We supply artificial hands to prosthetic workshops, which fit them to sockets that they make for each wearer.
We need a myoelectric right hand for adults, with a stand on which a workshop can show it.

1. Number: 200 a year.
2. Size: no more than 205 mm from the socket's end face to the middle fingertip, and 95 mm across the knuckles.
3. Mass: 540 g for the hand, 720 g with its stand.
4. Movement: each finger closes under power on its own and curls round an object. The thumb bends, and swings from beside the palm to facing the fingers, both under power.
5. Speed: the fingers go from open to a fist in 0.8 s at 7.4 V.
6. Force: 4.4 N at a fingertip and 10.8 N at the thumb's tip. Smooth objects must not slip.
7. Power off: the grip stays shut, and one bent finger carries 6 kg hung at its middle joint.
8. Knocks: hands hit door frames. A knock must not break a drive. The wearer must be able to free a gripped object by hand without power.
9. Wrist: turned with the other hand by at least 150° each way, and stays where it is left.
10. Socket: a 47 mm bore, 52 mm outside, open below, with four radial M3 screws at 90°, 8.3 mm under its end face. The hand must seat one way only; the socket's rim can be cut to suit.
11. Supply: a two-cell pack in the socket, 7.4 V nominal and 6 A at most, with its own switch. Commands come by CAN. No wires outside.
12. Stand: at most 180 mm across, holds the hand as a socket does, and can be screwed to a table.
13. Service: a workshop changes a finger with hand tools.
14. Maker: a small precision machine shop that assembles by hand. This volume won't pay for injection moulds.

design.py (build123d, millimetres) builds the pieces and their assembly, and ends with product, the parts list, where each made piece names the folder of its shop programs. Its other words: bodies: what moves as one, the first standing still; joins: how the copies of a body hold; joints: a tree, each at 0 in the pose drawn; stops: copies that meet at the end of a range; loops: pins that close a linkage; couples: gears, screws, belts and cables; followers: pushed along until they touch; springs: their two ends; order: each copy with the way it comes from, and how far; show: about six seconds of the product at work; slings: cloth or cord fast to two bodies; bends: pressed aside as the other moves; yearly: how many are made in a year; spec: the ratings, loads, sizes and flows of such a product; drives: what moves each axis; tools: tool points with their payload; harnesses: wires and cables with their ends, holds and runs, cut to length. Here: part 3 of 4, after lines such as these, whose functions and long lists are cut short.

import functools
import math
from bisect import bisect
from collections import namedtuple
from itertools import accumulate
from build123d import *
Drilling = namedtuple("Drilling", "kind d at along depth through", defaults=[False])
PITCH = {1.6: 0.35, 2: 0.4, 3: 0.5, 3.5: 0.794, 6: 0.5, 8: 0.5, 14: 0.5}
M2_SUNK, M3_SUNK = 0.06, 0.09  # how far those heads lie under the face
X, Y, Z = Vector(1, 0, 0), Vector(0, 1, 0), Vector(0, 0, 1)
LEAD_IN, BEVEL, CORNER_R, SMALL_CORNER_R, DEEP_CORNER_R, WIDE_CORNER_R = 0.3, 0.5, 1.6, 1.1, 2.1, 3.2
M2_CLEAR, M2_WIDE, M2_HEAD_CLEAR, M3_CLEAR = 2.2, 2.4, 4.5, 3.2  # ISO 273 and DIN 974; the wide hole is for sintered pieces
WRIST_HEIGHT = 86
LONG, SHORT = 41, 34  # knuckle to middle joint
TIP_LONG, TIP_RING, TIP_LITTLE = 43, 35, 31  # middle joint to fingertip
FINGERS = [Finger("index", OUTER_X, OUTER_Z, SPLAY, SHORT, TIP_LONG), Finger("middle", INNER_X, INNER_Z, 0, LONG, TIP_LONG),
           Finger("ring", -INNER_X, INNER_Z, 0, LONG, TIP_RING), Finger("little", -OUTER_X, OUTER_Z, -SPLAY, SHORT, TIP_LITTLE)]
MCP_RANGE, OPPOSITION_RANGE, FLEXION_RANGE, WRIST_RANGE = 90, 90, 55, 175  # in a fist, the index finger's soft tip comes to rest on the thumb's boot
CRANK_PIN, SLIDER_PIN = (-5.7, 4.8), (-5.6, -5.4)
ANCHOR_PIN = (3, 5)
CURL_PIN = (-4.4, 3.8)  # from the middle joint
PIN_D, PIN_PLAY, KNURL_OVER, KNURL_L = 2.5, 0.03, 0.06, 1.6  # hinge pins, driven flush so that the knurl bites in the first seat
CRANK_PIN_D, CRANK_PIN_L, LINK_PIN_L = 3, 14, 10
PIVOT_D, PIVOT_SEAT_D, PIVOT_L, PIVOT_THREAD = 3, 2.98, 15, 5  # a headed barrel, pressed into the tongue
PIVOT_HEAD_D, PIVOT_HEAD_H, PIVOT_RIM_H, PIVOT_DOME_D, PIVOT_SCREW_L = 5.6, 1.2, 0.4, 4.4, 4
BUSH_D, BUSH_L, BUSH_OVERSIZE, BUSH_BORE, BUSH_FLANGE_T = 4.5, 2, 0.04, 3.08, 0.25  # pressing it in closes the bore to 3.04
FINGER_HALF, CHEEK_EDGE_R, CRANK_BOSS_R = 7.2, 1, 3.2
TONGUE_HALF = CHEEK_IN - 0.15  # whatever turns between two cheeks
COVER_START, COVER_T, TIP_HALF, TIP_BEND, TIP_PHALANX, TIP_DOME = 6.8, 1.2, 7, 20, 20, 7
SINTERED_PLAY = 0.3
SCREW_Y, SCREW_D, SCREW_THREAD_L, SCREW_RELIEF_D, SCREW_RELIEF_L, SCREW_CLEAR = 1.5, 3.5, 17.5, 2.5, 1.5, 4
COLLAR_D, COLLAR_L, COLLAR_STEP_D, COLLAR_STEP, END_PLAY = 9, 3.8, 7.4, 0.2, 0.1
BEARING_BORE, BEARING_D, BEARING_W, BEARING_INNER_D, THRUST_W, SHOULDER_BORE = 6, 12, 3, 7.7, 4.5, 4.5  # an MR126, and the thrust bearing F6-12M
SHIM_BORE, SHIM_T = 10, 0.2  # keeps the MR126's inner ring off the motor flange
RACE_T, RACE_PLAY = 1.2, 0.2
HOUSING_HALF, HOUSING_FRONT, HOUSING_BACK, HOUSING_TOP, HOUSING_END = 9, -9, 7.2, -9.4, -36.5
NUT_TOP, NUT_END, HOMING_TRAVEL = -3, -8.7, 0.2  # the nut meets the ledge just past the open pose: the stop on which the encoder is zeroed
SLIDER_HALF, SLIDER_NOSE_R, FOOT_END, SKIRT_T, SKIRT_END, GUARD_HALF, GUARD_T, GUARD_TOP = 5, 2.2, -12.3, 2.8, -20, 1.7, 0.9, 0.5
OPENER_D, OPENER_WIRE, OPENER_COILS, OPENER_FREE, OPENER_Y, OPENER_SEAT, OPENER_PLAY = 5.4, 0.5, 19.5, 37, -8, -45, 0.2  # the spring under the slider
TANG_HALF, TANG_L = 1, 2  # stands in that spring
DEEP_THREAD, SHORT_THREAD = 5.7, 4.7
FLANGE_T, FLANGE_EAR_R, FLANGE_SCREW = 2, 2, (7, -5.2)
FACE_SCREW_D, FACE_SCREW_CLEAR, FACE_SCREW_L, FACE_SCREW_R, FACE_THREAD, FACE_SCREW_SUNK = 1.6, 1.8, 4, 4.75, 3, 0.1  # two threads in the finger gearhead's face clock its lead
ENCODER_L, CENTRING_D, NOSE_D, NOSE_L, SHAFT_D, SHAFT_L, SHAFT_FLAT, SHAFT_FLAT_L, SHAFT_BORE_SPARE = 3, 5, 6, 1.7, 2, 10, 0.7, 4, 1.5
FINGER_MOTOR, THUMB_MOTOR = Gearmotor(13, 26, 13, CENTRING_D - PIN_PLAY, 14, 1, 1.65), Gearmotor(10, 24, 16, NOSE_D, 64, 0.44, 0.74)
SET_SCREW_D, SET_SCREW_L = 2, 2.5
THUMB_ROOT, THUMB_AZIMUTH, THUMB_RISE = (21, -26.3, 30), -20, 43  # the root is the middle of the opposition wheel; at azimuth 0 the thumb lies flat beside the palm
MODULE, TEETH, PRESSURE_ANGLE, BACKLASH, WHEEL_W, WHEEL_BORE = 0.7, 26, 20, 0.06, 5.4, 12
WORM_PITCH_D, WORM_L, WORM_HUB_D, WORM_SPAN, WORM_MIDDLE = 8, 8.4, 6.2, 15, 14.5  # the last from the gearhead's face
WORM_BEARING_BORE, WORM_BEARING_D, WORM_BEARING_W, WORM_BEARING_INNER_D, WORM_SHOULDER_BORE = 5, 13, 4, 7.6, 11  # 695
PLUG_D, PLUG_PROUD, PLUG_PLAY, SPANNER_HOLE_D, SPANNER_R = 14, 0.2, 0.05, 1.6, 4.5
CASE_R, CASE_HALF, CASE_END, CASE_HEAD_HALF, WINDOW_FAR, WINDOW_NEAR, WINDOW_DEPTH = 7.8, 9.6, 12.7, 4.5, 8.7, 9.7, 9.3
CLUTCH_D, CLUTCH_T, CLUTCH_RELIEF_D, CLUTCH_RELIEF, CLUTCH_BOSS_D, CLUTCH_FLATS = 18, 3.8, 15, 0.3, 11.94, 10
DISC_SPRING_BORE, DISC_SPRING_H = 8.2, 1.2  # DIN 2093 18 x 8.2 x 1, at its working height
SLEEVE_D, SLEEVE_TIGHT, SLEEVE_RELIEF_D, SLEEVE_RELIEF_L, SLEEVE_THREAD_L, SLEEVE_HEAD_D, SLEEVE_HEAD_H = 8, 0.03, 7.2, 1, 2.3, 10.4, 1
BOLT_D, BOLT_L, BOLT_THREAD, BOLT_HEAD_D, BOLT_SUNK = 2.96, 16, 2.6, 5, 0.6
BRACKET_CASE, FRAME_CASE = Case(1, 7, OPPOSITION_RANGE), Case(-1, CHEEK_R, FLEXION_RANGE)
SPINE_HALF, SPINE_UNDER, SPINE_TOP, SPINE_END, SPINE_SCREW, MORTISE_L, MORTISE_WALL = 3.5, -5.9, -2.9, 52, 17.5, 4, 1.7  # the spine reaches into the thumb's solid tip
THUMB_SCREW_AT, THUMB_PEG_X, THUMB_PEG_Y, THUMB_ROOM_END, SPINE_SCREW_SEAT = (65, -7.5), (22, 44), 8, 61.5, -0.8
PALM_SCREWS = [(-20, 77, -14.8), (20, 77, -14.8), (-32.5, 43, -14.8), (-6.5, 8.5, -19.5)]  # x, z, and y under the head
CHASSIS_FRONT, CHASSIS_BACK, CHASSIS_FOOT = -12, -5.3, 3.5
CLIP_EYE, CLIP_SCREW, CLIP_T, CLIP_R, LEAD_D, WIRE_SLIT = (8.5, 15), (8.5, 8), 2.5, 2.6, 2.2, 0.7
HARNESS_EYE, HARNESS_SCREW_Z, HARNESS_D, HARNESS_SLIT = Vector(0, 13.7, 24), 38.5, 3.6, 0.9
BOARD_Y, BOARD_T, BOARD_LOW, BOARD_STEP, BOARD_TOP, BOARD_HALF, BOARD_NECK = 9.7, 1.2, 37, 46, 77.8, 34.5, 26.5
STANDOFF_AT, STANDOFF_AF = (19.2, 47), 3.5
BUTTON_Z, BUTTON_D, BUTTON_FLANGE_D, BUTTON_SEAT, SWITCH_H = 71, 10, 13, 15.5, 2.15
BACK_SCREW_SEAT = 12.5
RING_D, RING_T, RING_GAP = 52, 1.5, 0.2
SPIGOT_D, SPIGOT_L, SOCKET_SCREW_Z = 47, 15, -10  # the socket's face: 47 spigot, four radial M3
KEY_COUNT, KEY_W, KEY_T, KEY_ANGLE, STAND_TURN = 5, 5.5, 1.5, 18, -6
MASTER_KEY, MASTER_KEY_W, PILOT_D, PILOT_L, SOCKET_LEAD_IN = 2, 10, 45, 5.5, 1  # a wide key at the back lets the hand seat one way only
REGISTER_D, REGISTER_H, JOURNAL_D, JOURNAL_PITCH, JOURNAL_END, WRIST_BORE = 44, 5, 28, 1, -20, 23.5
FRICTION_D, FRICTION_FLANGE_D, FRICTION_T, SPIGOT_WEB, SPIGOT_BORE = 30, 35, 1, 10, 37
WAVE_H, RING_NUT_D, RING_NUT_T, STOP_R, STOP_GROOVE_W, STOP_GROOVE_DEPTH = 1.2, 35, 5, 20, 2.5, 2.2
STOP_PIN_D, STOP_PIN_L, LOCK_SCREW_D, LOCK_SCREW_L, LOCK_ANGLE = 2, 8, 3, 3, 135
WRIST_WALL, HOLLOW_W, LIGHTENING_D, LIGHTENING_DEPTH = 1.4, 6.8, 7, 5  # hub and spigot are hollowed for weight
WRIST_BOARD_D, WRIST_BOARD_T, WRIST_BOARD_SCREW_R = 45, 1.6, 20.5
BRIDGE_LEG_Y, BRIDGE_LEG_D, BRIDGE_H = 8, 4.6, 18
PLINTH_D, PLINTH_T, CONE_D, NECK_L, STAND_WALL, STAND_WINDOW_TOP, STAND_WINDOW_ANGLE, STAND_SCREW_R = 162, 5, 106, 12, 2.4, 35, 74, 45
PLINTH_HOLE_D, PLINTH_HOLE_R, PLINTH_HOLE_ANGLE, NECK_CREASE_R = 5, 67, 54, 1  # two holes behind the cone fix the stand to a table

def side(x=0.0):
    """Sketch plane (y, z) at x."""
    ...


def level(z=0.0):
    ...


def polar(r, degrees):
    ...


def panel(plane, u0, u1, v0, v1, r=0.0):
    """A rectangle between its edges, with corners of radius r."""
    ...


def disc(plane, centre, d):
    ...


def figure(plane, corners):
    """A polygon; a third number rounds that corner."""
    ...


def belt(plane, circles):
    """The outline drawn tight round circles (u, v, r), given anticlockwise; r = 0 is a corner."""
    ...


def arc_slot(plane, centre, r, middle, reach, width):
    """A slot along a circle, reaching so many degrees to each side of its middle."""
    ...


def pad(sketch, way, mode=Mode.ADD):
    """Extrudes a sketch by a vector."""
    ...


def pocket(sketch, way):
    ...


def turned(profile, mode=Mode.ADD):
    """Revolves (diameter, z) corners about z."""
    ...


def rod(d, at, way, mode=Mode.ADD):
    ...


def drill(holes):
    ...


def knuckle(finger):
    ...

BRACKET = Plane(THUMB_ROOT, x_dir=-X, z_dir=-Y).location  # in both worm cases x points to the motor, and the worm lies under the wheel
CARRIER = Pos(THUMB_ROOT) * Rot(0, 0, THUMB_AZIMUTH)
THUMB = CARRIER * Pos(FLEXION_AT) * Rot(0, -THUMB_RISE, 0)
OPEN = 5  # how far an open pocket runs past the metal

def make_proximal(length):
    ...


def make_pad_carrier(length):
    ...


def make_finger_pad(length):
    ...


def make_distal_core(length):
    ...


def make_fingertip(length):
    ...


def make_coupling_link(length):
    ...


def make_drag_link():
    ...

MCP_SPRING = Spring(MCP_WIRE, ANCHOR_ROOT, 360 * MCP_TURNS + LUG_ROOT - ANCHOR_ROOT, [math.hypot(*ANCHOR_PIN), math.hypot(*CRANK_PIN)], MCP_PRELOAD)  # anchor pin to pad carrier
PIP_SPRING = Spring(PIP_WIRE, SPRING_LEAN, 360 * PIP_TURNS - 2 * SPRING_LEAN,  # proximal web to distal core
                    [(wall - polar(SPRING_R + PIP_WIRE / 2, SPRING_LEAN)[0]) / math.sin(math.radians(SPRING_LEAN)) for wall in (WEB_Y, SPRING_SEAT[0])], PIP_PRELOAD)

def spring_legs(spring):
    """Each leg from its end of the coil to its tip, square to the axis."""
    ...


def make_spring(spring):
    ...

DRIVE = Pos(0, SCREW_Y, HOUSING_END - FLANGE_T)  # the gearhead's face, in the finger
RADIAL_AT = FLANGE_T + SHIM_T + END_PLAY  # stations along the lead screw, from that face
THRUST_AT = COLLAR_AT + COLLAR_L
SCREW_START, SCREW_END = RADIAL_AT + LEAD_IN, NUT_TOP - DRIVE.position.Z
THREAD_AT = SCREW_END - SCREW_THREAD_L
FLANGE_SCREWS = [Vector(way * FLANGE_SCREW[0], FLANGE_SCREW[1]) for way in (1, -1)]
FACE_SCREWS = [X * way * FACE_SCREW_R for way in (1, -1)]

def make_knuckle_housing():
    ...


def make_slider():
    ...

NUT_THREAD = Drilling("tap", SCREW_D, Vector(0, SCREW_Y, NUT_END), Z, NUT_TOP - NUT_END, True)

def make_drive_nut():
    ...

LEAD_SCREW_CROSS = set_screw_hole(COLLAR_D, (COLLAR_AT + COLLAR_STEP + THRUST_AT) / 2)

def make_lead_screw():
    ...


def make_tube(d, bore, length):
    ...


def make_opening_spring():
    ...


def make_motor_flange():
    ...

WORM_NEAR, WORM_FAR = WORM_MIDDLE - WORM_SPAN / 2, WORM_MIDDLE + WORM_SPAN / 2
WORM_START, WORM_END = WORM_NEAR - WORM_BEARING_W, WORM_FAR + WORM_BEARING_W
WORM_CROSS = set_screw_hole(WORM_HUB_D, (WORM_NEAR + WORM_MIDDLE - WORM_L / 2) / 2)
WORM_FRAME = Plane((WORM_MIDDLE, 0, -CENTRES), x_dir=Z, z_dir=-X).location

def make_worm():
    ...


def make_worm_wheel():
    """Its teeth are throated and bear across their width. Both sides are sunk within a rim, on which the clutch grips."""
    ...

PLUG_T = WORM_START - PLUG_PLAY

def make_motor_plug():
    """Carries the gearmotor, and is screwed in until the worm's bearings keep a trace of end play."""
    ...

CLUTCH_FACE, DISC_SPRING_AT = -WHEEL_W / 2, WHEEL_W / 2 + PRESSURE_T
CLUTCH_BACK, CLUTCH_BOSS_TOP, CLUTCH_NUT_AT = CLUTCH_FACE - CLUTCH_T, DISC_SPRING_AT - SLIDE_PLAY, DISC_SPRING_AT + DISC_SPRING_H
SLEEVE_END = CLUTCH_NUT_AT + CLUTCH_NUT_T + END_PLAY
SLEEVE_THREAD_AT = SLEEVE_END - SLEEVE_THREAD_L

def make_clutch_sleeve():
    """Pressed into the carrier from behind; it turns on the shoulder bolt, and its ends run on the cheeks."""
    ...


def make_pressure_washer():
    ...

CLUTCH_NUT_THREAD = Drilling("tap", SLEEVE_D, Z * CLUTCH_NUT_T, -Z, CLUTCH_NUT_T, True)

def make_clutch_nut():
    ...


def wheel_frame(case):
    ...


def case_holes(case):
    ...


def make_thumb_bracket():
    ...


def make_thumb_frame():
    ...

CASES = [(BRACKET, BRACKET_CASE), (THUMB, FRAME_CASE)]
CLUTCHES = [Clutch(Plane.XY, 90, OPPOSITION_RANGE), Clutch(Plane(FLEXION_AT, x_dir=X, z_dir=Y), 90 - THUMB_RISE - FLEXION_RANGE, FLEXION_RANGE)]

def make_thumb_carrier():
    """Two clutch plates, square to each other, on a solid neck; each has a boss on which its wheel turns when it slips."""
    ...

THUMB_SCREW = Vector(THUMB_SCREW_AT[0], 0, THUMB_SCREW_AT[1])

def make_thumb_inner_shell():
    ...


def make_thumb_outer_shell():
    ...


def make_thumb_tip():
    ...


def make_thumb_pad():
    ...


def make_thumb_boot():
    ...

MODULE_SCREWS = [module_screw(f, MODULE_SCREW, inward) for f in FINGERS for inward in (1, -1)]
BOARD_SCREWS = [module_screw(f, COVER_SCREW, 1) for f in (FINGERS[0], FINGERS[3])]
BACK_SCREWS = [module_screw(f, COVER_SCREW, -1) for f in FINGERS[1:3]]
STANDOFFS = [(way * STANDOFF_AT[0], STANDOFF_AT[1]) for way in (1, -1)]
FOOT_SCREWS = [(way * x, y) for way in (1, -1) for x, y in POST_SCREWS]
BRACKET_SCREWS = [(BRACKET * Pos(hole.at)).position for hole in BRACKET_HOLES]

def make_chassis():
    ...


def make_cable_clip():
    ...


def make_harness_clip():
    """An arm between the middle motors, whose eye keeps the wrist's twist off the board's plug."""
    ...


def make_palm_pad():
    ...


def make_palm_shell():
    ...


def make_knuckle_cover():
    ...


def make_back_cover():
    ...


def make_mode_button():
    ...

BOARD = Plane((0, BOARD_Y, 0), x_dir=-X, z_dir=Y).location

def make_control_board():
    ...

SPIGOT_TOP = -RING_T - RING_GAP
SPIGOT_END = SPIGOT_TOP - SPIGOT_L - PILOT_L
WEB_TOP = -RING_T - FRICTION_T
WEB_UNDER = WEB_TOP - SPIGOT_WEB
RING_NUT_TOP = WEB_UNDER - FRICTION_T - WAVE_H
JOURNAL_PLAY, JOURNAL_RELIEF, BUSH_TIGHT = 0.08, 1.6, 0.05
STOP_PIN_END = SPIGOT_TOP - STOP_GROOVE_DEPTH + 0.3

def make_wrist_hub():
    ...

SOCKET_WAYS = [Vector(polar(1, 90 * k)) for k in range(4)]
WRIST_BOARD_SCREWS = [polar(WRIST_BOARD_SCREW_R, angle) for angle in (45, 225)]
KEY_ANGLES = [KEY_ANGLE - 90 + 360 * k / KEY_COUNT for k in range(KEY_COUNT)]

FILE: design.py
KEY_WIDTHS = [MASTER_KEY_W if k == MASTER_KEY else KEY_W for k in range(KEY_COUNT)]
LOCK_WAY, LOCK_Z = Vector(polar(1, LOCK_ANGLE)), RING_NUT_TOP - RING_NUT_T / 2
SPIGOT_HOLES = [*[Drilling("tap", 3, way * SPIGOT_D / 2 + Z * SOCKET_SCREW_Z, -way, 5.2) for way in SOCKET_WAYS],
                *[Drilling("drill", LIGHTENING_D, Vector(*polar(SPIGOT_D / 2, angle), (SPIGOT_TOP - STOP_GROOVE_DEPTH + WEB_UNDER) / 2), -Vector(polar(1, angle)), LIGHTENING_DEPTH) for angle in range(0, 360, 30) if angle % 90],
                *[Drilling("tap", 2, Vector(x, y, SPIGOT_END), Z, SHORT_THREAD) for x, y in WRIST_BOARD_SCREWS],
                Drilling("drill", M3_CLEAR, LOCK_WAY * SPIGOT_D / 2 + Z * LOCK_Z, -LOCK_WAY, OPEN, True)]  # a key through it frees and holds the ring nut, and turning the hand sets the friction
SPIGOT_SIDE = [(PILOT_D - 1, SPIGOT_END), (PILOT_D, SPIGOT_END + 0.5), (PILOT_D, SPIGOT_END + PILOT_L - 2), (SPIGOT_D, SPIGOT_END + PILOT_L), (SPIGOT_D, SPIGOT_TOP - KEY_T)]


def stop_groove():
    reach = WRIST_RANGE - math.degrees((STOP_GROOVE_W - STOP_PIN_D) / 2 / STOP_R)
    return arc_slot(level(SPIGOT_TOP - STOP_GROOVE_DEPTH), (0, 0), STOP_R, 90 - STAND_TURN, reach, STOP_GROOVE_W)


def spigot_hollows():
    return [arc_slot(level(WEB_UNDER), (0, 0), (PILOT_D - HOLLOW_W) / 2 - WRIST_WALL, LOCK_ANGLE + turn, 72, HOLLOW_W) for turn in (0, 180)]


def spigot_keys():
    with BuildSketch(level(SPIGOT_TOP - KEY_T)) as sketch:
        for angle, width in zip(KEY_ANGLES, KEY_WIDTHS):
            with Locations(polar(SPIGOT_D / 2, angle)):
                Rectangle(2 * OPEN, width, angle)
        Circle(SPIGOT_D / 2)
        Circle(RING_D / 2 + 0.5, mode=Mode.INTERSECT)
        fillet([v for e in sketch.edges().filter_by(GeomType.LINE) for v in e.vertices() if math.hypot(v.X, v.Y) < SPIGOT_D / 2 + 0.01], SMALL_CORNER_R)
    return sketch.sketch


def make_wrist_spigot():
    recess = FRICTION_FLANGE_D + 1
    with BuildPart() as part:
        pad(spigot_keys(), Z * KEY_T)
        turned([(0, SPIGOT_END), *SPIGOT_SIDE, (0, SPIGOT_TOP - KEY_T)])
        turned([(0, SPIGOT_END), (SPIGOT_BORE, SPIGOT_END), (SPIGOT_BORE, WEB_UNDER), (FRICTION_D, WEB_UNDER), (FRICTION_D, WEB_TOP), (recess, WEB_TOP), (recess, SPIGOT_TOP), (0, SPIGOT_TOP)], Mode.SUBTRACT)
        pocket(stop_groove(), Z * STOP_GROOVE_DEPTH)
        for hollow in spigot_hollows():
            pocket(hollow, -Z * SPIGOT_L)
        drill(SPIGOT_HOLES)
    return part.part


def make_friction_bush():
    d, end = FRICTION_D + BUSH_TIGHT, WEB_UNDER + 0.5
    with BuildPart() as part:
        turned([(JOURNAL_D, end), (d - 2 * LEAD_IN, end), (d, end + LEAD_IN), (d, WEB_TOP), (FRICTION_FLANGE_D, WEB_TOP), (FRICTION_FLANGE_D, -RING_T), (JOURNAL_D, -RING_T)])
    return part.part


def make_thrust_washer():
    return make_tube(FRICTION_FLANGE_D + 1, JOURNAL_D + 0.3, FRICTION_T)


RING_NUT_HOLES = [*[Drilling("drill", SPANNER_HOLE_D, Y * way * (RING_NUT_D + JOURNAL_D) / 4, Z, 2.5) for way in (1, -1)],  # for a pin spanner
                  Drilling("tap", LOCK_SCREW_D, Vector(RING_NUT_D / 2, 0, RING_NUT_T / 2), -X, OPEN, True)]


def make_ring_nut():
    with BuildPart() as part:
        add(make_tube(RING_NUT_D, JOURNAL_D, RING_NUT_T))
        drill(RING_NUT_HOLES)
    return part.part


BRIDGE_SCREWS = [(0, way * BRIDGE_LEG_Y) for way in (1, -1)]


def make_harness_bridge():
    """Stands on the wrist board over its plug; its eye keeps the wrist's twist off the crimps."""
    with BuildPart() as part:
        pad(belt(level(BRIDGE_H), [c for spot in BRIDGE_SCREWS for c in ((*spot, BRIDGE_LEG_D / 2), (0, 0, HARNESS_D))]), Z * CLIP_T)
        for spot in BRIDGE_SCREWS:
            rod(BRIDGE_LEG_D, Vector(spot), Z * BRIDGE_H)
            rod(1.6, Vector(spot), Z * 7.5, Mode.SUBTRACT)  # pilot of a 2 x 8 tapping screw
        pocket(disc(level(BRIDGE_H), (0, 0), HARNESS_D) + panel(level(BRIDGE_H), 0, OPEN, -HARNESS_SLIT / 2, HARNESS_SLIT / 2), Z * CLIP_T)
    return part.part


STAND_SCREWS = [polar(STAND_SCREW_R, angle) for angle in (90, 210, 330)]
SOCKET_SCREW_SEAT = RING_D / 2 - 0.8
INSERT_D, INSERT_L = 4, 4


def make_stand_cone():
    top, bore = WRIST_HEIGHT + SPIGOT_TOP, SPIGOT_D + SINTERED_PLAY
    with BuildPart() as part:
        turned([(CONE_D, PLINTH_T), (RING_D, top - NECK_L, NECK_CREASE_R), (RING_D, top), (bore + 2 * SOCKET_LEAD_IN, top), (bore, top - SOCKET_LEAD_IN), (bore, top - NECK_L - 1, 20), (CONE_D - 2 * STAND_WALL - 4.5, PLINTH_T + 5),
                (2 * STAND_SCREW_R - 9, PLINTH_T + 5), (2 * STAND_SCREW_R - 9, PLINTH_T)])
        pocket(figure(level(STAND_WINDOW_TOP), [(0, 0), polar(CONE_D, -90 - STAND_WINDOW_ANGLE / 2), polar(CONE_D, -90 + STAND_WINDOW_ANGLE / 2)]), -Z * STAND_WINDOW_TOP)
        for angle, width in zip(KEY_ANGLES, KEY_WIDTHS):
            with Locations((*polar(RING_D / 2, angle), top)):
                Box(2 * OPEN, width + 2 * SMALL_CORNER_R, 2 * KEY_T, (0, 0, angle), mode=Mode.SUBTRACT)
        for way in SOCKET_WAYS:
            seat = way * SOCKET_SCREW_SEAT + Z * (WRIST_HEIGHT + SOCKET_SCREW_Z)
            drill([Drilling("drill", 3.4, seat, -way, OPEN), Drilling("drill", 6.2, seat, way, OPEN)])
        drill([Drilling("drill", INSERT_D, Vector(x, y, PLINTH_T), Z, OPEN) for x, y in STAND_SCREWS])
    return part.part


PLINTH_HOLES = [Drilling("sink", M3_CLEAR, Vector(x, y, 0), Z, PLINTH_T, True) for x, y in STAND_SCREWS]


def plinth_outline():
    with BuildSketch() as sketch:
        Circle(PLINTH_D / 2)
        with Locations(*[polar(PLINTH_HOLE_R, 90 + way * PLINTH_HOLE_ANGLE) for way in (1, -1)]):
            Circle(PLINTH_HOLE_D / 2, mode=Mode.SUBTRACT)
    return sketch.sketch


def make_stand_plate():
    with BuildPart() as part:
        pad(plinth_outline(), Z * PLINTH_T)
        drill(PLINTH_HOLES)
    return part.part


# ======== Bought parts

def make_gearmotor(motor, face_screws=()):
    """Planetary gearhead, coreless motor and encoder cap, with the gearhead's face at z = 0."""
    d, end = motor.d, -motor.gearhead_l - motor.motor_l
    with BuildPart() as part:
        seams = [c for z in (end + ENCODER_L, -motor.gearhead_l) for c in ((d, z - 0.2), (d - 0.4, z), (d, z + 0.2))]
        turned([(0, end), (d - 0.6, end), (d, end + 0.3), *seams, (d, 0), (motor.nose_d, 0), (motor.nose_d, NOSE_L), (SHAFT_D + 0.04, NOSE_L), (SHAFT_D + 0.04, -3), (0, -3)])
        for at in face_screws:
            rod(FACE_SCREW_D, at, -Z * FACE_THREAD, Mode.SUBTRACT)
    return part.part

def make_gearmotor_shaft():
    with BuildPart() as part:
        rod(SHAFT_D, -Z * 3, Z * (SHAFT_L + 3))
        pocket(panel(side(SHAFT_FLAT), -SHAFT_D, SHAFT_D, SHAFT_L - SHAFT_FLAT_L, SHAFT_L), X)
    return part.part


def make_thrust_race():
    return make_tube(BEARING_D - RACE_PLAY, BEARING_BORE, RACE_T)


def make_thrust_bearing():
    return make_tube(BEARING_D, BEARING_BORE + RACE_PLAY, THRUST_W - RACE_T)


def make_screw(d, length, head):
    """A shank below z = 0 and a head of (diameter, z) corners, with a hexagon socket."""
    top = head[-1][1]
    with BuildPart() as part:
        turned([(0, -length), (0.76 * d, -length), (d, 0.12 * d - length), *head, (0, top)])
        with BuildSketch(level(top)):
            RegularPolygon(0.33 * d if len(head) > 1 else 0.22 * d, 6, major_radius=False)
        extrude(amount=-0.42 * d, mode=Mode.SUBTRACT)
    return part.part


def make_cap_screw(length):
    return make_screw(2, length, [(2, 0), (3.8, 0), (3.8, 1.8), (3.5, 2)])  # ISO 4762 M2


def make_bracket_screw():
    return make_screw(3, 8, [(3, 0), (5.5, 0), (5.5, 2.7), (5, 3)])  # ISO 4762 M3


def make_sunk_screw(d, length):
    return make_screw(d, length, [(d, -0.62 * d), (2.24 * d, 0)])  # ISO 10642


def make_face_screw():
    return make_screw(FACE_SCREW_D, FACE_SCREW_L, [(FACE_SCREW_D, -0.7), (3, 0)])


PIVOT_HEAD = [(PIVOT_HEAD_D, 0), (PIVOT_HEAD_D, PIVOT_RIM_H, 0.3), (PIVOT_DOME_D, PIVOT_RIM_H), (PIVOT_DOME_D - 1.2, PIVOT_HEAD_H, 1.2)]


def make_pivot_screw():
    return make_screw(2, PIVOT_SCREW_L, [(2, 0), *PIVOT_HEAD])


def make_pivot_barrel():
    with BuildPart() as part:
        add(make_pivot_screw())
        turned([(0, 0), (PIVOT_D, 0), (PIVOT_D, BEVEL - PIVOT_L), (PIVOT_D - LEAD_IN, -PIVOT_L), (2, -PIVOT_L), (2, PIVOT_THREAD - PIVOT_L), (0, PIVOT_THREAD - PIVOT_L)])
    return part.part


def make_pivot_bush():
    d = BUSH_D + BUSH_OVERSIZE
    with BuildPart() as part:
        turned([(BUSH_BORE, -BUSH_L), (d - 2 * LEAD_IN, -BUSH_L), (d, LEAD_IN - BUSH_L), (d, 0), (PIVOT_HEAD_D + 0.4, 0), (PIVOT_HEAD_D + 0.4, BUSH_FLANGE_T), (BUSH_BORE, BUSH_FLANGE_T, LEAD_IN)])
    return part.part


def make_socket_screw():
    return make_screw(3, 6, [(3, 0), (5.7, 0), (5.7, 1.65, 1.4)])  # ISO 7380 M3


def make_tapping_screw():
    return make_screw(2, 8, [(2, 0), (3.8, 0), (3.8, 1.66, 0.8)])


def make_set_screw(d, length):
    return make_screw(d, length, [(d, 0)])  # ISO 4026


def make_shoulder_bolt():
    return make_screw(2, BOLT_L + BOLT_THREAD, [(2, -BOLT_L), (BOLT_D, -BOLT_L), (BOLT_D, 0), (BOLT_HEAD_D, 0), (BOLT_HEAD_D, 2, 0.3)])


def make_dowel(d, length):
    with BuildPart() as part:
        rod(d, Vector(), Z * length)
        chamfer(part.edges().filter_by(GeomType.CIRCLE), LEAD_IN)
    return part.part


def make_knurled_pin(size, length):
    """Its knurled end lies at z = 0."""
    d, knurl = size - PIN_PLAY, size + KNURL_OVER
    with BuildPart() as part:
        turned([(0, -length), (d - 2 * LEAD_IN, -length), (d, LEAD_IN - length), (d, -KNURL_L), (knurl, -KNURL_L), (knurl, 0), (0, 0)])
    return part.part


STANDOFF_L, STANDOFF_STUD = BOARD_Y - CHASSIS_BACK, 4


def make_standoff():
    with BuildPart() as part:
        with BuildSketch():
            RegularPolygon(STANDOFF_AF / 2, 6, major_radius=False)
        extrude(amount=STANDOFF_L)
        rod(2, Vector(), -Z * STANDOFF_STUD)
        rod(2, Z * STANDOFF_L, -Z * DEEP_THREAD, Mode.SUBTRACT)
    return part.part


def make_wave_washer():
    return make_tube(RING_NUT_D, JOURNAL_D + 0.5, WAVE_H)


# ======== Where the copies stand

HAND = Pos(0, 0, WRIST_HEIGHT)
STAND = Rot(0, 0, STAND_TURN)
SOCKET = HAND * STAND
TO_RIGHT, TO_LEFT, TO_FRONT, TO_BACK, DOWNWARD = Rot(0, 90, 0), Rot(0, -90, 0), Rot(90, 0, 0), Rot(-90, 0, 0), Rot(180, 0, 0)  # where a piece's own z points

KNUCKLES = [HAND * knuckle(f) for f in FINGERS]
MIDDLES = [k * Pos(0, 0, f.length) for k, f in zip(KNUCKLES, FINGERS)]
LONG_KNUCKLES, SHORT_KNUCKLES = KNUCKLES[1:3], KNUCKLES[::3]
PIVOTS = [*KNUCKLES, *MIDDLES]
WHEELS = [HAND * place * wheel_frame(case) for place, case in CASES]
CLUTCH_FRAMES = [HAND * CARRIER * clutch.plane.location for clutch in CLUTCHES]
FINGER_DRIVES = [k * DRIVE for k in KNUCKLES]
LEAD_SCREWS = [d * Rot(0, 0, 90) for d in FINGER_DRIVES]  # with the set screw behind its hole in the housing
WORMS = [HAND * place * WORM_FRAME for place, _ in CASES]
BEARINGS = [d * Pos(0, 0, RADIAL_AT) for d in FINGER_DRIVES]
WORM_BEARINGS = [w * Pos(0, 0, z) for w in WORMS for z in (WORM_START, WORM_FAR)]
SET_SCREWS = [d * Pos(SHAFT_FLAT + SET_SCREW_L, 0, hole.at.Z) * TO_RIGHT for drives, hole in ((LEAD_SCREWS, LEAD_SCREW_CROSS), (WORMS, WORM_CROSS)) for d in drives]
RING_NUT = SOCKET * Pos(0, 0, RING_NUT_TOP - RING_NUT_T) * Rot(0, 0, LOCK_ANGLE)
WRIST_BOARD = SOCKET * Pos(0, 0, SPIGOT_END - WRIST_BOARD_T)


def make_wrist_board():
    with BuildPart() as part:
        pad(disc(level(), (0, 0), WRIST_BOARD_D), Z * WRIST_BOARD_T)
        with Locations(*WRIST_BOARD_SCREWS, *BRIDGE_SCREWS):
            Hole(M2_CLEAR / 2)
    return part.part


def pinned(frame, spot, face):
    return frame * Pos(face, *spot) * TO_RIGHT


def on_palm(x, y, z):
    return HAND * Pos(x, y, z)


if __name__ == "__main__":
    def each(piece, places):
        return [place * piece for place in places]

    assembly = Compound(children=[
        STAND * make_stand_plate(),  # Stand plate-1
        STAND * make_stand_cone(),  # Stand cone-1
        *each(make_tube(INSERT_D, 3, -INSERT_L), [STAND * Pos(x, y, PLINTH_T) * DOWNWARD for x, y in STAND_SCREWS]),  # Stand insert
        *each(make_sunk_screw(3, 8), [STAND * Pos(x, y, M3_SUNK) * DOWNWARD for x, y in STAND_SCREWS]),  # Stand screw
        *each(make_socket_screw(), [SOCKET * Plane(way * SOCKET_SCREW_SEAT + Z * SOCKET_SCREW_Z, z_dir=way).location for way in SOCKET_WAYS]),  # Socket screw
        SOCKET * make_wrist_spigot(),  # Wrist spigot-1
        SOCKET * make_friction_bush(),  # Friction bush-1
        WRIST_BOARD * make_wrist_board(),  # Wrist board-1
        *each(make_cap_screw(5), [WRIST_BOARD * Pos(x, y) * DOWNWARD for x, y in WRIST_BOARD_SCREWS]),  # Wrist board screw
        SOCKET * Pos(0, 0, SPIGOT_END) * make_harness_bridge(),  # Harness bridge-1
        *each(make_tapping_screw(), [WRIST_BOARD * Pos(x, y) * DOWNWARD for x, y in BRIDGE_SCREWS]),  # Bridge screw
        HAND * make_wrist_hub(),  # Wrist hub-1
        on_palm(0, STOP_R, STOP_PIN_END) * make_dowel(STOP_PIN_D, STOP_PIN_L),  # Stop pin-1
        on_palm(0, 0, WEB_UNDER - FRICTION_T) * make_thrust_washer(),  # Thrust washer-1
        on_palm(0, 0, RING_NUT_TOP) * make_wave_washer(),  # Wave washer-1
        RING_NUT * make_ring_nut(),  # Ring nut-1
        RING_NUT * Pos((JOURNAL_D - JOURNAL_PLAY) / 2 + LOCK_SCREW_L, 0, RING_NUT_T / 2) * TO_RIGHT * make_set_screw(LOCK_SCREW_D, LOCK_SCREW_L),  # Lock screw-1
        HAND * make_chassis(),  # Chassis-1
        *each(make_sunk_screw(3, 12), [on_palm(x, y, M3_SUNK - RING_T) * DOWNWARD for x, y in FOOT_SCREWS]),  # Chassis screw
        *each(make_knuckle_housing(), KNUCKLES),  # Knuckle housing
        *each(make_cap_screw(20), [on_palm(x, HOUSING_BACK, z) * TO_BACK for x, z in MODULE_SCREWS]),  # Module screw
        *each(make_gearmotor(FINGER_MOTOR, FACE_SCREWS), FINGER_DRIVES),  # Finger gearmotor
        *each(make_gearmotor_shaft(), LEAD_SCREWS),  # Finger gearmotor shaft
        *each(make_gearmotor(THUMB_MOTOR), WORMS),  # Thumb gearmotor
        *each(make_gearmotor_shaft(), WORMS),  # Thumb gearmotor shaft
        *each(make_motor_flange(), FINGER_DRIVES),  # Motor flange
        *each(make_face_screw(), [d * Pos(at + Z * (FLANGE_T - FACE_SCREW_SUNK)) for d in FINGER_DRIVES for at in FACE_SCREWS]),  # Motor screw
        *each(make_tube(BEARING_D - END_PLAY, SHIM_BORE, SHIM_T), [d * Pos(0, 0, FLANGE_T) for d in FINGER_DRIVES]),  # Bearing shim
        *each(make_cap_screw(6), [d * Pos(at) * DOWNWARD for d in FINGER_DRIVES for at in FLANGE_SCREWS]),  # Flange screw
        *each(make_set_screw(SET_SCREW_D, SET_SCREW_L), SET_SCREWS),  # Set screw
        *each(make_tube(BEARING_INNER_D, BEARING_BORE, BEARING_W), BEARINGS),  # Bearing inner ring
        *each(make_tube(BEARING_D, BEARING_INNER_D + 0.4, BEARING_W), BEARINGS),  # Bearing outer ring
        *each(make_thrust_race(), [d * Pos(0, 0, THRUST_AT) for d in FINGER_DRIVES]),  # Thrust race
        *each(make_thrust_bearing(), [d * Pos(0, 0, THRUST_AT + RACE_T) for d in FINGER_DRIVES]),  # Thrust bearing
        *each(make_lead_screw(), LEAD_SCREWS),  # Lead screw
        *each(make_drive_nut(), KNUCKLES),  # Drive nut
        *each(make_slider(), KNUCKLES),  # Slider
        *each(make_opening_spring(), [k * Pos(0, OPENER_Y, OPENER_SEAT) for k in KNUCKLES]),  # Opening spring
        *each(make_drag_link(), KNUCKLES),  # Drag link
        *each(make_knurled_pin(CRANK_PIN_D, CRANK_PIN_L), [pinned(k, CRANK_PIN, FINGER_HALF) for k in KNUCKLES]),  # Crank pin
        *each(make_knurled_pin(PIN_D, LINK_PIN_L), [pinned(*pin) for k, m in zip(KNUCKLES, MIDDLES) for pin in ((k, SLIDER_PIN, SLIDER_HALF), (k, ANCHOR_PIN, TONGUE_HALF), (m, CURL_PIN, TONGUE_HALF))]),  # Link pin
        *each(make_proximal(LONG), LONG_KNUCKLES),  # Long proximal
        *each(make_proximal(SHORT), SHORT_KNUCKLES),  # Short proximal
        *each(make_pad_carrier(LONG), LONG_KNUCKLES),  # Long pad carrier
        *each(make_pad_carrier(SHORT), SHORT_KNUCKLES),  # Short pad carrier
        *each(make_finger_pad(LONG), LONG_KNUCKLES),  # Long finger pad
        *each(make_finger_pad(SHORT), SHORT_KNUCKLES),  # Short finger pad
        *each(make_coupling_link(LONG), LONG_KNUCKLES),  # Long coupling link
        *each(make_coupling_link(SHORT), SHORT_KNUCKLES),  # Short coupling link
        *each(make_distal_core(TIP_LONG), MIDDLES[:2]),  # Long distal core
        MIDDLES[2] * make_distal_core(TIP_RING),  # Ring distal core-1
        MIDDLES[3] * make_distal_core(TIP_LITTLE),  # Little distal core-1
        *each(make_fingertip(TIP_LONG), MIDDLES[:2]),  # Long fingertip
        MIDDLES[2] * make_fingertip(TIP_RING),  # Ring fingertip-1
        MIDDLES[3] * make_fingertip(TIP_LITTLE),  # Little fingertip-1
        *each(make_spring(MCP_SPRING), KNUCKLES),  # Knuckle spring
        *each(make_spring(PIP_SPRING), MIDDLES),  # Return spring
        *each(make_pivot_barrel(), [p * TO_RIGHT * Pos(0, 0, PIVOT_L / 2) for p in PIVOTS]),  # Pivot barrel
        *each(make_pivot_screw(), [p * TO_LEFT * Pos(0, 0, PIVOT_L / 2) for p in PIVOTS]),  # Pivot screw
        *each(make_pivot_bush(), [p * way * Pos(0, 0, FINGER_HALF) for p in PIVOTS for way in (TO_RIGHT, TO_LEFT)]),  # Pivot bush
        HAND * BRACKET * make_thumb_bracket(),  # Thumb bracket-1
        *each(make_bracket_screw(), [HAND * Pos(at) * TO_FRONT for at in BRACKET_SCREWS]),  # Bracket screw
        *each(make_shoulder_bolt(), [w * Pos(0, 0, BOLT_SUNK - CASE_HALF) * DOWNWARD for w in WHEELS]),  # Shoulder bolt
        HAND * CARRIER * make_thumb_carrier(),  # Thumb carrier-1
        *each(make_worm(), WORMS),  # Worm
        *each(make_tube(WORM_BEARING_INNER_D, WORM_BEARING_BORE, WORM_BEARING_W), WORM_BEARINGS),  # Worm bearing inner ring
        *each(make_tube(WORM_BEARING_D, WORM_BEARING_INNER_D + 0.4, WORM_BEARING_W), WORM_BEARINGS),  # Worm bearing outer ring
        *each(make_motor_plug(), WORMS),  # Motor plug
        *each(make_worm_wheel(), WHEELS),  # Worm wheel
        *each(make_pressure_washer(), [c * Pos(0, 0, WHEEL_W / 2) for c in CLUTCH_FRAMES]),  # Pressure washer
        *each(make_tube(CLUTCH_D, DISC_SPRING_BORE, DISC_SPRING_H), [c * Pos(0, 0, DISC_SPRING_AT) for c in CLUTCH_FRAMES]),  # Disc spring
        *each(make_clutch_sleeve(), CLUTCH_FRAMES),  # Clutch sleeve
        *each(make_clutch_nut(), [c * Pos(0, 0, CLUTCH_NUT_AT) for c in CLUTCH_FRAMES]),  # Clutch nut
        HAND * THUMB * make_thumb_frame(),  # Thumb frame-1
        HAND * THUMB * make_thumb_inner_shell(),  # Thumb inner shell-1
        HAND * THUMB * make_thumb_outer_shell(),  # Thumb outer shell-1
        HAND * THUMB * Pos(SPINE_SCREW, 0, SPINE_SCREW_SEAT - M2_SUNK) * make_sunk_screw(2, 6),  # Spine screw-1
        HAND * THUMB * Pos(THUMB_SCREW) * DOWNWARD * make_tapping_screw(),  # Thumb screw-1
        HAND * THUMB * make_thumb_tip(),  # Thumb tip-1
        HAND * THUMB * make_thumb_pad(),  # Thumb pad-1
        HAND * make_thumb_boot(),  # Thumb boot-1
        HAND * make_cable_clip(),  # Cable clip-1
        HAND * make_harness_clip(),  # Harness clip-1
        *each(make_cap_screw(6), [on_palm(x, CHASSIS_BACK + CLIP_T, z) * TO_BACK for x, z in (CLIP_SCREW, (0, HARNESS_SCREW_Z))]),  # Clip screw
        *each(make_standoff(), [on_palm(x, CHASSIS_BACK, z) * TO_BACK for x, z in STANDOFFS]),  # Standoff
        *each(make_tube(4, M2_CLEAR, BOARD_Y - HOUSING_BACK), [on_palm(x, HOUSING_BACK, z) * TO_BACK for x, z in BOARD_SCREWS]),  # Board spacer
        HAND * BOARD * make_control_board(),  # Control board-1
        *each(make_cap_screw(8), [on_palm(x, BOARD_Y + BOARD_T, z) * TO_BACK for x, z in BOARD_SCREWS]),  # Board screw
        HAND * make_knuckle_cover(),  # Knuckle cover-1
        HAND * make_palm_shell(),  # Palm shell-1
        HAND * make_palm_pad(),  # Palm pad-1
        *each(make_cap_screw(6), [on_palm(x, seat, z) * TO_FRONT for x, z, seat in PALM_SCREWS[:3]]),  # Palm screw
        *each(make_cap_screw(12), [on_palm(x, seat, z) * TO_FRONT for x, z, seat in PALM_SCREWS[3:]]),  # Heel screw
        HAND * make_back_cover(),  # Back cover-1
        on_palm(0, BUTTON_SEAT, BUTTON_Z) * TO_BACK * make_mode_button(),  # Mode button-1
        *each(make_cap_screw(8), [on_palm(x, BACK_SCREW_SEAT, z) * TO_BACK for x, z in BACK_SCREWS + STANDOFFS]),  # Back screw
    ])


# ======== The product

def copies(piece, *numbers):
    return [f"{piece}-{n}" for n in numbers]


def pair(piece, k):
    """The two copies that belong to the k-th pivot, drive or module."""
    return copies(piece, 2 * k - 1, 2 * k)


def spot(frame, *local):
    return [round(v, 4) for v in (frame * Pos(*local)).position]


def way_of(frame, local):
    return [round(v, 6) for v in (frame * Pos(local)).position - frame.position]


def put(names, way=None, travel=20, frame=Location()):
    step = {"put": [names] if isinstance(names, str) else names}
    return step if way is None else {**step, "from": way_of(frame, way), "travel": travel}


def made(material, finish, *names):
    return {name: {"folder": name.lower().replace(" ", "_"), "material": material, "finish": finish} for name in names}


def standard(size, finish, *names):
    return {name: {"bought": size, "finish": finish} for name in names}


def thread(male, d, pitch, start, end):
    return {"male": male, "d": d, "pitch": pitch, "from": [0, 0, start], "to": [0, 0, end]}


ANODISED, NYLON, PAINTED, RUBBER, BRIGHT, BLACKENED = "black anodised", "#2f2e30 plastic", "#2f2e30 matt paint", "#363435 rubber", "stainless steel", "blackened steel"
VOLTS, MOTOR_RPM, NM_PER_AMP, SUPPLY_AMPS = 7.4, 16500, 0.0042, 5  # the speed is that without load
FINGER_UNIT, THUMB_UNIT = (f"coreless DC motor {m.d} x {m.motor_l}, {VOLTS} V {m.rated_amps} A, {MOTOR_RPM} rpm, {1000 * NM_PER_AMP:g} mNm/A, with encoder and {m.ratio}:1 planetary gearhead" for m in (FINGER_MOTOR, THUMB_MOTOR))
NOSE = [thread(True, NOSE_D, PITCH[NOSE_D], 0, NOSE_L)]
FACE_THREADS = [{"male": False, "d": FACE_SCREW_D, "pitch": PITCH[FACE_SCREW_D], "from": list(at), "to": list(at - Z * FACE_THREAD)} for at in FACE_SCREWS]

pieces = {
    **made("aluminium 7075-T6", ANODISED, "Long proximal", "Short proximal", "Knuckle housing"),
    **made("aluminium 7075-T6", "aluminium", "Thumb bracket", "Thumb carrier", "Thumb frame", "Motor plug"),
    **made("aluminium 6061-T6", ANODISED, "Chassis", "Wrist spigot"),
    **made("aluminium 6061-T6", "aluminium", "Wrist hub", "Ring nut", "Motor flange"),
    **made("stainless steel 17-4PH", BRIGHT, "Lead screw"),
    **made("stainless steel 304", BRIGHT, "Clutch nut"),
    **made("stainless steel 420", BRIGHT, "Long coupling link", "Short coupling link", "Worm"),
    **made("phosphor bronze", "bronze", "Drag link", "Drive nut", "Clutch sleeve", "Friction bush", "Thrust washer"),
    **made("phosphor bronze", "#3c3b3a blackened", "Slider"),
    **made("stainless spring steel 301", BRIGHT, "Knuckle spring", "Return spring", "Pressure washer"),
    **made("spring steel", BLACKENED, "Opening spring"),
    **made("PA12", NYLON, "Long pad carrier", "Short pad carrier", "Long distal core", "Ring distal core", "Little distal core", "Cable clip", "Harness clip", "Harness bridge"),
    **made("PA12", PAINTED, "Thumb inner shell", "Thumb outer shell", "Knuckle cover", "Palm shell", "Back cover"),
    **made("silicone", RUBBER, "Long fingertip", "Ring fingertip", "Little fingertip", "Thumb boot"),
    **made("rubber NBR", RUBBER, "Long finger pad", "Short finger pad", "Thumb tip", "Thumb pad", "Palm pad", "Mode button"),
    **made("FR4", "green plastic", "Control board", "Wrist board"),
    **made("PA12", "white paint", "Stand cone"),
    **made("ABS", "white plastic", "Stand plate"),
    **standard("ISO4762 M2x5", BRIGHT, "Wrist board screw"),
    **standard("ISO4762 M2x6", BLACKENED, "Flange screw", "Palm screw", "Clip screw"),
    **standard("ISO4762 M2x8", BLACKENED, "Back screw", "Board screw"),
    **standard("ISO4762 M2x12", BLACKENED, "Heel screw"),
    **standard("ISO4762 M2x20", BLACKENED, "Module screw"),
    **standard("ISO4762 M3x8", BLACKENED, "Bracket screw"),
    **standard("ISO10642 M2x6", BRIGHT, "Spine screw"),
    **standard("ISO10642 M3x8", BRIGHT, "Stand screw"),
    **standard("ISO10642 M3x12", BRIGHT, "Chassis screw"),
    **standard("ISO7380 M3x6", BLACKENED, "Socket screw"),
    **standard("ISO4026 M2x2.5", BLACKENED, "Set screw"),
    **standard("ISO4026 M3x3", "brass", "Lock screw"),
    **standard("TAPPING 2x8", BRIGHT, "Thumb screw", "Bridge screw"),
    **standard("INSERT M3x4", "brass", "Stand insert"),
    "Stop pin": {"bought": f"hardened dowel pin ISO 8734 {STOP_PIN_D} x {STOP_PIN_L}", "material": "stainless steel 420", "finish": BRIGHT},
    **{name: {"bought": f"hardened hinge pin {d} x {length}, shank d9, one end knurled", "material": "stainless steel 420", "finish": finish} for name, d, length, finish in (
        ("Link pin", PIN_D, LINK_PIN_L, BRIGHT), ("Crank pin", CRANK_PIN_D, CRANK_PIN_L, BLACKENED))},
    **{name: {"bought": "ball bearing MR126, 6 x 12 x 3", "material": "bearing steel 100Cr6", "finish": "steel"} for name in ("Bearing inner ring", "Bearing outer ring")},
    "Bearing shim": {"bought": "shim washer 10 x 12 x 0.2", "material": "stainless steel 304", "finish": BRIGHT},
    "Motor screw": {"bought": "countersunk screw ISO 14581 M1.6x4", "material": "stainless steel 304", "finish": BRIGHT, "threads": [thread(True, FACE_SCREW_D, PITCH[FACE_SCREW_D], -1, -FACE_SCREW_L)]},
    **standard("BEARING 695", "steel", "Worm bearing inner ring", "Worm bearing outer ring"),
    **{name: {"bought": "thrust ball bearing F6-12M, 6 x 12 x 4.5, static rating 1590 N", "material": "bearing steel 100Cr6", "finish": "steel"} for name in ("Thrust race", "Thrust bearing")},
    "Finger gearmotor": {"bought": FINGER_UNIT, "finish": "steel", "grams": 26, "threads": FACE_THREADS},
    "Finger gearmotor shaft": {"bought": FINGER_UNIT, "finish": "steel", "material": "stainless steel 420"},
    "Thumb gearmotor": {"bought": THUMB_UNIT, "finish": "steel", "grams": 19, "threads": NOSE},
    "Thumb gearmotor shaft": {"bought": THUMB_UNIT, "finish": "steel", "material": "stainless steel 420"},
    "Pivot barrel": {"bought": f"hardened and ground pivot barrel {PIVOT_D} x {PIVOT_L}, domed socket head, tapped M2", "material": "stainless steel 420", "finish": "chrome",
                     "threads": [thread(False, 2, PITCH[2], -PIVOT_L, PIVOT_THREAD - PIVOT_L)]},
    "Pivot screw": {"bought": "domed flange head socket screw M2x4 with locking patch", "material": "stainless steel 304", "finish": "chrome", "threads": [thread(True, 2, PITCH[2], 0, -PIVOT_SCREW_L)]},
    "Pivot bush": {"bought": "flanged polymer plain bush for a 3 shaft and a 4.5 seat", "material": "PA6-GF30", "finish": "dark grey plastic"},
    "Shoulder bolt": {"bought": f"hardened shoulder screw 3 x {BOLT_L}, M2 with locking patch", "material": "stainless steel 420", "finish": BRIGHT, "threads": [thread(True, 2, PITCH[2], -BOLT_L, -BOLT_L - BOLT_THREAD)]},
    "Worm wheel": {"bought": f"throated worm wheel, module {MODULE}, {TEETH} teeth, for a right-handed single worm of {WORM_PITCH_D}; bored {WHEEL_BORE} H7 and faced by its supplier",
                   "material": "phosphor bronze", "finish": "bronze"},
    "Disc spring": {"bought": "disc spring washer DIN 2093 18 x 8.2 x 1, 1.5 free, 1240 N at 1.2 high", "material": "spring steel", "finish": BLACKENED},
    "Wave washer": {"bought": "wave spring washer 28.5 x 35 x 0.9, 4 waves, 1.7 free, 600 N at 1.2 high", "material": "stainless spring steel 301", "finish": BRIGHT, "grams": 2},
    "Standoff": {"bought": "hexagon standoff M2x15, male-female", "material": "aluminium 6061-T6", "finish": "aluminium",
                 "threads": [thread(True, 2, PITCH[2], 0, -STANDOFF_STUD), thread(False, 2, PITCH[2], STANDOFF_L, STANDOFF_L - DEEP_THREAD)]},
    "Board spacer": {"bought": "nylon spacer 2.2 x 4 x 2.5", "material": "PA6", "finish": "white plastic"},
}
pieces["Return spring"]["flexible"] = pieces["Knuckle spring"]["flexible"] = True
pieces["Lead screw"]["threads"] = [thread(True, SCREW_D, PITCH[SCREW_D], THREAD_AT, SCREW_END)]
pieces["Wrist hub"]["threads"] = [thread(True, JOURNAL_D, JOURNAL_PITCH, RING_NUT_TOP - 0.5, JOURNAL_END)]
pieces["Ring nut"]["threads"] = [thread(False, JOURNAL_D, JOURNAL_PITCH, 0, RING_NUT_T)]
pieces["Motor plug"]["threads"] = [thread(True, PLUG_D, PITCH[PLUG_D], 0, PLUG_T), thread(False, NOSE_D, PITCH[NOSE_D], 0, PLUG_T)]
pieces["Clutch sleeve"]["threads"] = [thread(True, SLEEVE_D, PITCH[SLEEVE_D], SLEEVE_THREAD_AT, SLEEVE_END)]
for name, holes in (("Drive nut", [NUT_THREAD]), ("Clutch nut", [CLUTCH_NUT_THREAD]), ("Thumb bracket", case_holes(BRACKET_CASE)), ("Thumb frame", case_holes(FRAME_CASE))):
    pieces[name]["threads"] = [{"male": False, "d": h.d, "pitch": PITCH[h.d], "from": spot(Location(), h.at), "to": spot(Location(), h.at + h.along * h.depth)} for h in holes if h.kind == "tap"]

bodies = {"socket": ["Stand plate-1", "Stand cone-1", "Wrist spigot-1", "Friction bush-1", "Wrist board-1", "Harness bridge-1"],
          "palm": ["Chassis-1", "Wrist hub-1", "Stop pin-1", "Thrust washer-1", "Wave washer-1", "Ring nut-1", "Lock screw-1", "Thumb bracket-1", "Cable clip-1", "Harness clip-1", *pair("Clip screw", 1),
                   "Control board-1", "Knuckle cover-1", "Palm shell-1", "Palm pad-1", "Heel screw-1", "Back cover-1", "Mode button-1", "Thumb boot-1",
                   *copies("Chassis screw", 1, 2, 3, 4), *pair("Standoff", 1), *pair("Board spacer", 1), *pair("Board screw", 1),
                   *pair("Bracket screw", 1), *copies("Palm screw", 1, 2, 3), *copies("Back screw", 1, 2, 3, 4)]}
joints = [{"name": "wrist", "type": "hinge", "on": "socket", "moves": "palm", "at": spot(HAND, 0, 0, WEB_TOP - 2), "axis": [0, 0, 1], "range": [-WRIST_RANGE, WRIST_RANGE],
           "holds_by": ["Thrust washer-1", "Wrist spigot-1"]}]  # the wave washer's 600 N on two dry bronze faces holds 2.9 to 3.8 Nm, and keeps them shut against 10.5 Nm of tilt
stops = [{"joint": "wrist", "at": way * WRIST_RANGE, "between": ["Stop pin-1", "Wrist spigot-1"]} for way in (1, -1)]
joins = [["Friction bush-1", "Wrist spigot-1", "press"], ["Stop pin-1", "Wrist hub-1", "glue"], ["Palm pad-1", "Palm shell-1", "glue"], ["Mode button-1", "Back cover-1", "glue"],
         *[[insert, "Stand cone-1", "press"] for insert in copies("Stand insert", 1, 2, 3)]]  # knurled and melted in

loops, couples, followers, springs, drives, tools, order = [], [], [], [], [], [], []


def hinge(name, on, moves, frame, at, axis, **more):
    joints.append({"name": name, "type": "hinge", "on": on, "moves": moves, "at": spot(frame, *at), "axis": way_of(frame, axis), **more})


def bush_steps(k):
    return [put(bush, way, 5, PIVOTS[k - 1]) for bush, way in zip(pair("Pivot bush", k), (X, -X))]


def pivot_steps(k):
    return [put(f"Pivot barrel-{k}", X, 20, PIVOTS[k - 1]), put(f"Pivot screw-{k}", -X, 6, PIVOTS[k - 1])]


def module_steps(k, finger):
    """A finger goes in from the back, and is pushed down on its opening spring."""
    squeeze = OPENER_FREE + OPENER_SEAT - SKIRT_END + TANG_L
    return [put(f"Opening spring-{k}", Y), {**put(f"@{finger.name}"), "path": [way_of(KNUCKLES[k - 1], Z * squeeze), [0, 25, 0]]}, put(pair("Module screw", k), Y, 25)]


def thumb_bolt_step(k):
    """The bolt alone closes a thumb joint: with it out, the carrier slides from the fork."""
    return put(f"Shoulder bolt-{k}", -Z, 25, WHEELS[k - 1])


def bearing(piece, k):
    return [f"{piece} inner ring-{k}", f"{piece} outer ring-{k}"]


# The screw pulls with 184 N at most. 6 kg on the middle joint of a shut finger give 560 N, and 1110 N in a jolt of 2 g: 0.7 of the thrust bearing's static rating,
# and 920 to 1140 MPa in the crank pin, which yields at 1350. Open, the nut parks on its ledge, clear of the slider, and the load goes into the housing's backstop.
# The opening spring pushes with 3.3 N open and 6.3 N shut, at 380 to 710 MPa; the torsion springs stay under 1000 MPa. Together they hold the finger open with 27 Nmm, over three times what its weight asks.
FINGER_EFFICIENCY, OPEN_ARM, STROKE, CLOSING_SECONDS, FINGERTIP_NEWTONS = 0.8 * 0.3 * 0.72, 5.65, 10.5, 0.8, 4.4  # gearhead, thread, ways and pins
FINGER_RATED, FINGER_PEAK = (round(amps * NM_PER_AMP * FINGER_MOTOR.ratio * FINGER_EFFICIENCY * math.tau * OPEN_ARM / PITCH[SCREW_D], 2) for amps in (FINGER_MOTOR.rated_amps, FINGER_MOTOR.limit_amps))
FINGER_SPEED = round(MCP_RANGE / CLOSING_SECONDS)
for k, (finger, base, middle) in enumerate(zip(FINGERS, KNUCKLES, MIDDLES), 1):
    name = finger.name
    size, number = ("Long" if finger.length == LONG else "Short"), (k + 1) // 2
    proximal, carrier, finger_pad, coupling = (f"{size} {piece}-{number}" for piece in ("proximal", "pad carrier", "finger pad", "coupling link"))
    core, tip = (f"Long {piece}-{k}" if finger.tip == TIP_LONG else f"{name.title()} {piece}-1" for piece in ("distal core", "fingertip"))
    housing, motor, shaft, flange, screw, set_screw, race, thrust, nut, slider, drag, crank_pin, knuckle_spring, spring, opener, shim = (f"{piece}-{k}" for piece in (
        "Knuckle housing", "Finger gearmotor", "Finger gearmotor shaft", "Motor flange", "Lead screw", "Set screw", "Thrust race", "Thrust bearing", "Drive nut", "Slider", "Drag link",
        "Crank pin", "Knuckle spring", "Return spring", "Opening spring", "Bearing shim"))
    slider_pin, anchor_pin, curl_pin = copies("Link pin", 3 * k - 2, 3 * k - 1, 3 * k)
    inner, outer = bearing("Bearing", k)

    bodies["palm"] += [housing, motor, flange, shim, thrust, outer, anchor_pin, knuckle_spring, opener, f"Pivot barrel-{k}", f"Pivot screw-{k}",
                       *pair("Motor screw", k), *pair("Flange screw", k), *pair("Module screw", k)]
    bodies |= {f"{name} proximal": [proximal, carrier, finger_pad, crank_pin, spring, *pair("Pivot bush", k), *pair("Pivot bush", k + 4)],
               f"{name} distal": [core, tip, curl_pin, f"Pivot barrel-{k + 4}", f"Pivot screw-{k + 4}"], f"{name} coupling link": [coupling],
               f"{name} nut": [nut], f"{name} slider": [slider, slider_pin], f"{name} drag link": [drag], f"{name} lead screw": [screw, shaft, set_screw, inner, race]}
    joins += [[crank_pin, proximal, "press"], [slider_pin, slider, "press"], [anchor_pin, housing, "press"], [curl_pin, core, "press"],
              [f"Pivot barrel-{k}", housing, "press"], [f"Pivot barrel-{k + 4}", core, "press"], [inner, screw, "glue"],
              [carrier, proximal, "glue"], [finger_pad, carrier, "glue"], [tip, core, "overmould"], *[[bush, proximal, "press"] for bush in pair("Pivot bush", k) + pair("Pivot bush", k + 4)]]

    hinge(f"{name} MCP", "palm", f"{name} proximal", base, (0, 0, 0), X, range=[0, MCP_RANGE])
    stops.append({"joint": f"{name} MCP", "at": 0, "between": [proximal, housing]})
    hinge(f"{name} PIP", f"{name} proximal", f"{name} distal", middle, (0, 0, 0), X)
    hinge(f"{name} coupling", "palm", f"{name} coupling link", base, (0, *ANCHOR_PIN), X)
    ways = {"type": "slide", "at": spot(base, 0, SCREW_Y, NUT_END), "axis": way_of(base, -Z)}
    joints += [{"name": f"{name} nut", "on": "palm", "moves": f"{name} nut", **ways},
               {"name": f"{name} give", "on": f"{name} nut", "moves": f"{name} slider", **ways, "range": [0, STROKE]}]
    followers.append({"joint": f"{name} give", "between": [slider, nut], "toward": -1})  # the finger's springs keep the slider on the nut
    hinge(f"{name} drag", f"{name} slider", f"{name} drag link", base, (0, *SLIDER_PIN), X)
    hinge(f"{name} screw", "palm", f"{name} lead screw", BEARINGS[k - 1], (0, 0, BEARING_W / 2), Z)
    loops += [{"between": [f"{name} coupling link", f"{name} distal"], "at": spot(middle, 0, *CURL_PIN), "axis": way_of(base, X)},
              {"between": [f"{name} drag link", f"{name} proximal"], "at": spot(base, 0, *CRANK_PIN), "axis": way_of(base, X)}]
    couples.append({"follows": f"{name} screw", "drive": f"{name} nut", "ratio": 360 / PITCH[SCREW_D], "between": [screw, nut]})
    for copy, sizes, frame, ends in ((knuckle_spring, MCP_SPRING, base, ("palm", f"{name} proximal")), (spring, PIP_SPRING, middle, (f"{name} proximal", f"{name} distal"))):
        springs.append({"copy": copy, **{key: [body, spot(frame, root + leg)] for key, body, (root, leg) in zip(("from", "to"), ends, spring_legs(sizes))}})
    springs.append({"copy": opener, "from": ["palm", spot(base, 0, OPENER_Y, OPENER_SEAT)], "to": [f"{name} slider", spot(base, 0, OPENER_Y, SKIRT_END)]})
    drives.append({"joint": f"{name} MCP", "by": [motor, shaft], "rated": FINGER_RATED, "peak": FINGER_PEAK, "speed": FINGER_SPEED})
    tools.append({"on": tip, "at": spot(middle, 0, -10, finger.tip - TIP_DOME), "payload_kg": round(FINGERTIP_NEWTONS / 9.81, 2)})

    order += [
        {"group": f"{name} drive", "steps": [put([motor, shaft]), put(flange, Z, 15, base), put(pair("Motor screw", k), Z, 15, base)]},
        {"group": f"{name} screw", "steps": [put(screw), put([inner, outer], -Z, 10, base), put([race, thrust], Z, 30, base)]},
        {"group": f"{name} slider", "steps": [put(slider), put(drag, Y, 15, base), put(slider_pin, X, 12, base)]},
        {"group": f"{name} tip", "steps": [put(core), {**put(tip), "in_place": "poured"}]},  # moulded round and through its core
        {"group": f"{name} digit", "steps": [put(proximal), *bush_steps(k), *bush_steps(k + 4), put(f"@{name} tip", Z, 15, base), put(spring, -Y, 15, base), *pivot_steps(k + 4)]},
        {"group": name, "steps": [put(housing), put(coupling, Z, 10, base), put(anchor_pin, X, 15, base), put(f"@{name} digit", (Z + 0.3 * Y).normalized(), 55, base),
                                  put(knuckle_spring, -Y, 15, base), *pivot_steps(k), put(curl_pin, X, 15, base), put(nut, -Y, 20, base), put(f"@{name} slider", -Y, 20, base),
                                  put(f"@{name} screw", -Z, 40, base),  # the screw is run into its nut
                                  put(shim, -Z, 10, base), put(f"@{name} drive", -Z, 15, base), put(pair("Flange screw", k), -Z, 45, base),
                                  put(set_screw, Y, 10, base),  # last, with the collar on the thrust bearing, so that the gearhead takes no thrust
                                  put(carrier, -Y, 10, base), put(crank_pin, X, 20, base), put(finger_pad, -Y, 5, base)]}]

# Fully bent, the tip stands near the opposition axis, and a side knock of 100 N twists the carrier's neck of 8 x 7.5 with 8 Nm: 85 MPa of shear, where it yields at 290.
THUMB_EFFICIENCY, THUMB_NEWTONS = 0.7 * 0.4 * 0.95, 10.8  # gearhead, worm, pivot
THUMB_RATED, THUMB_PEAK = (round(amps * NM_PER_AMP * THUMB_MOTOR.ratio * TEETH * THUMB_EFFICIENCY, 2) for amps in (THUMB_MOTOR.rated_amps, THUMB_MOTOR.limit_amps))
THUMB_SPEED = round(6 * MOTOR_RPM / THUMB_MOTOR.ratio / TEETH)
bodies |= {"thumb carrier": ["Thumb carrier-1"],
           "thumb": ["Thumb frame-1", "Thumb inner shell-1", "Thumb outer shell-1", "Thumb screw-1", "Thumb tip-1", "Thumb pad-1", "Spine screw-1"]}
joins += [["Thumb tip-1", "Thumb inner shell-1", "glue"], ["Thumb pad-1", "Thumb inner shell-1", "glue"]]
FLAT, OPPOSED = THUMB_AZIMUTH, THUMB_AZIMUTH + OPPOSITION_RANGE  # the thumb beside the palm, and square before it
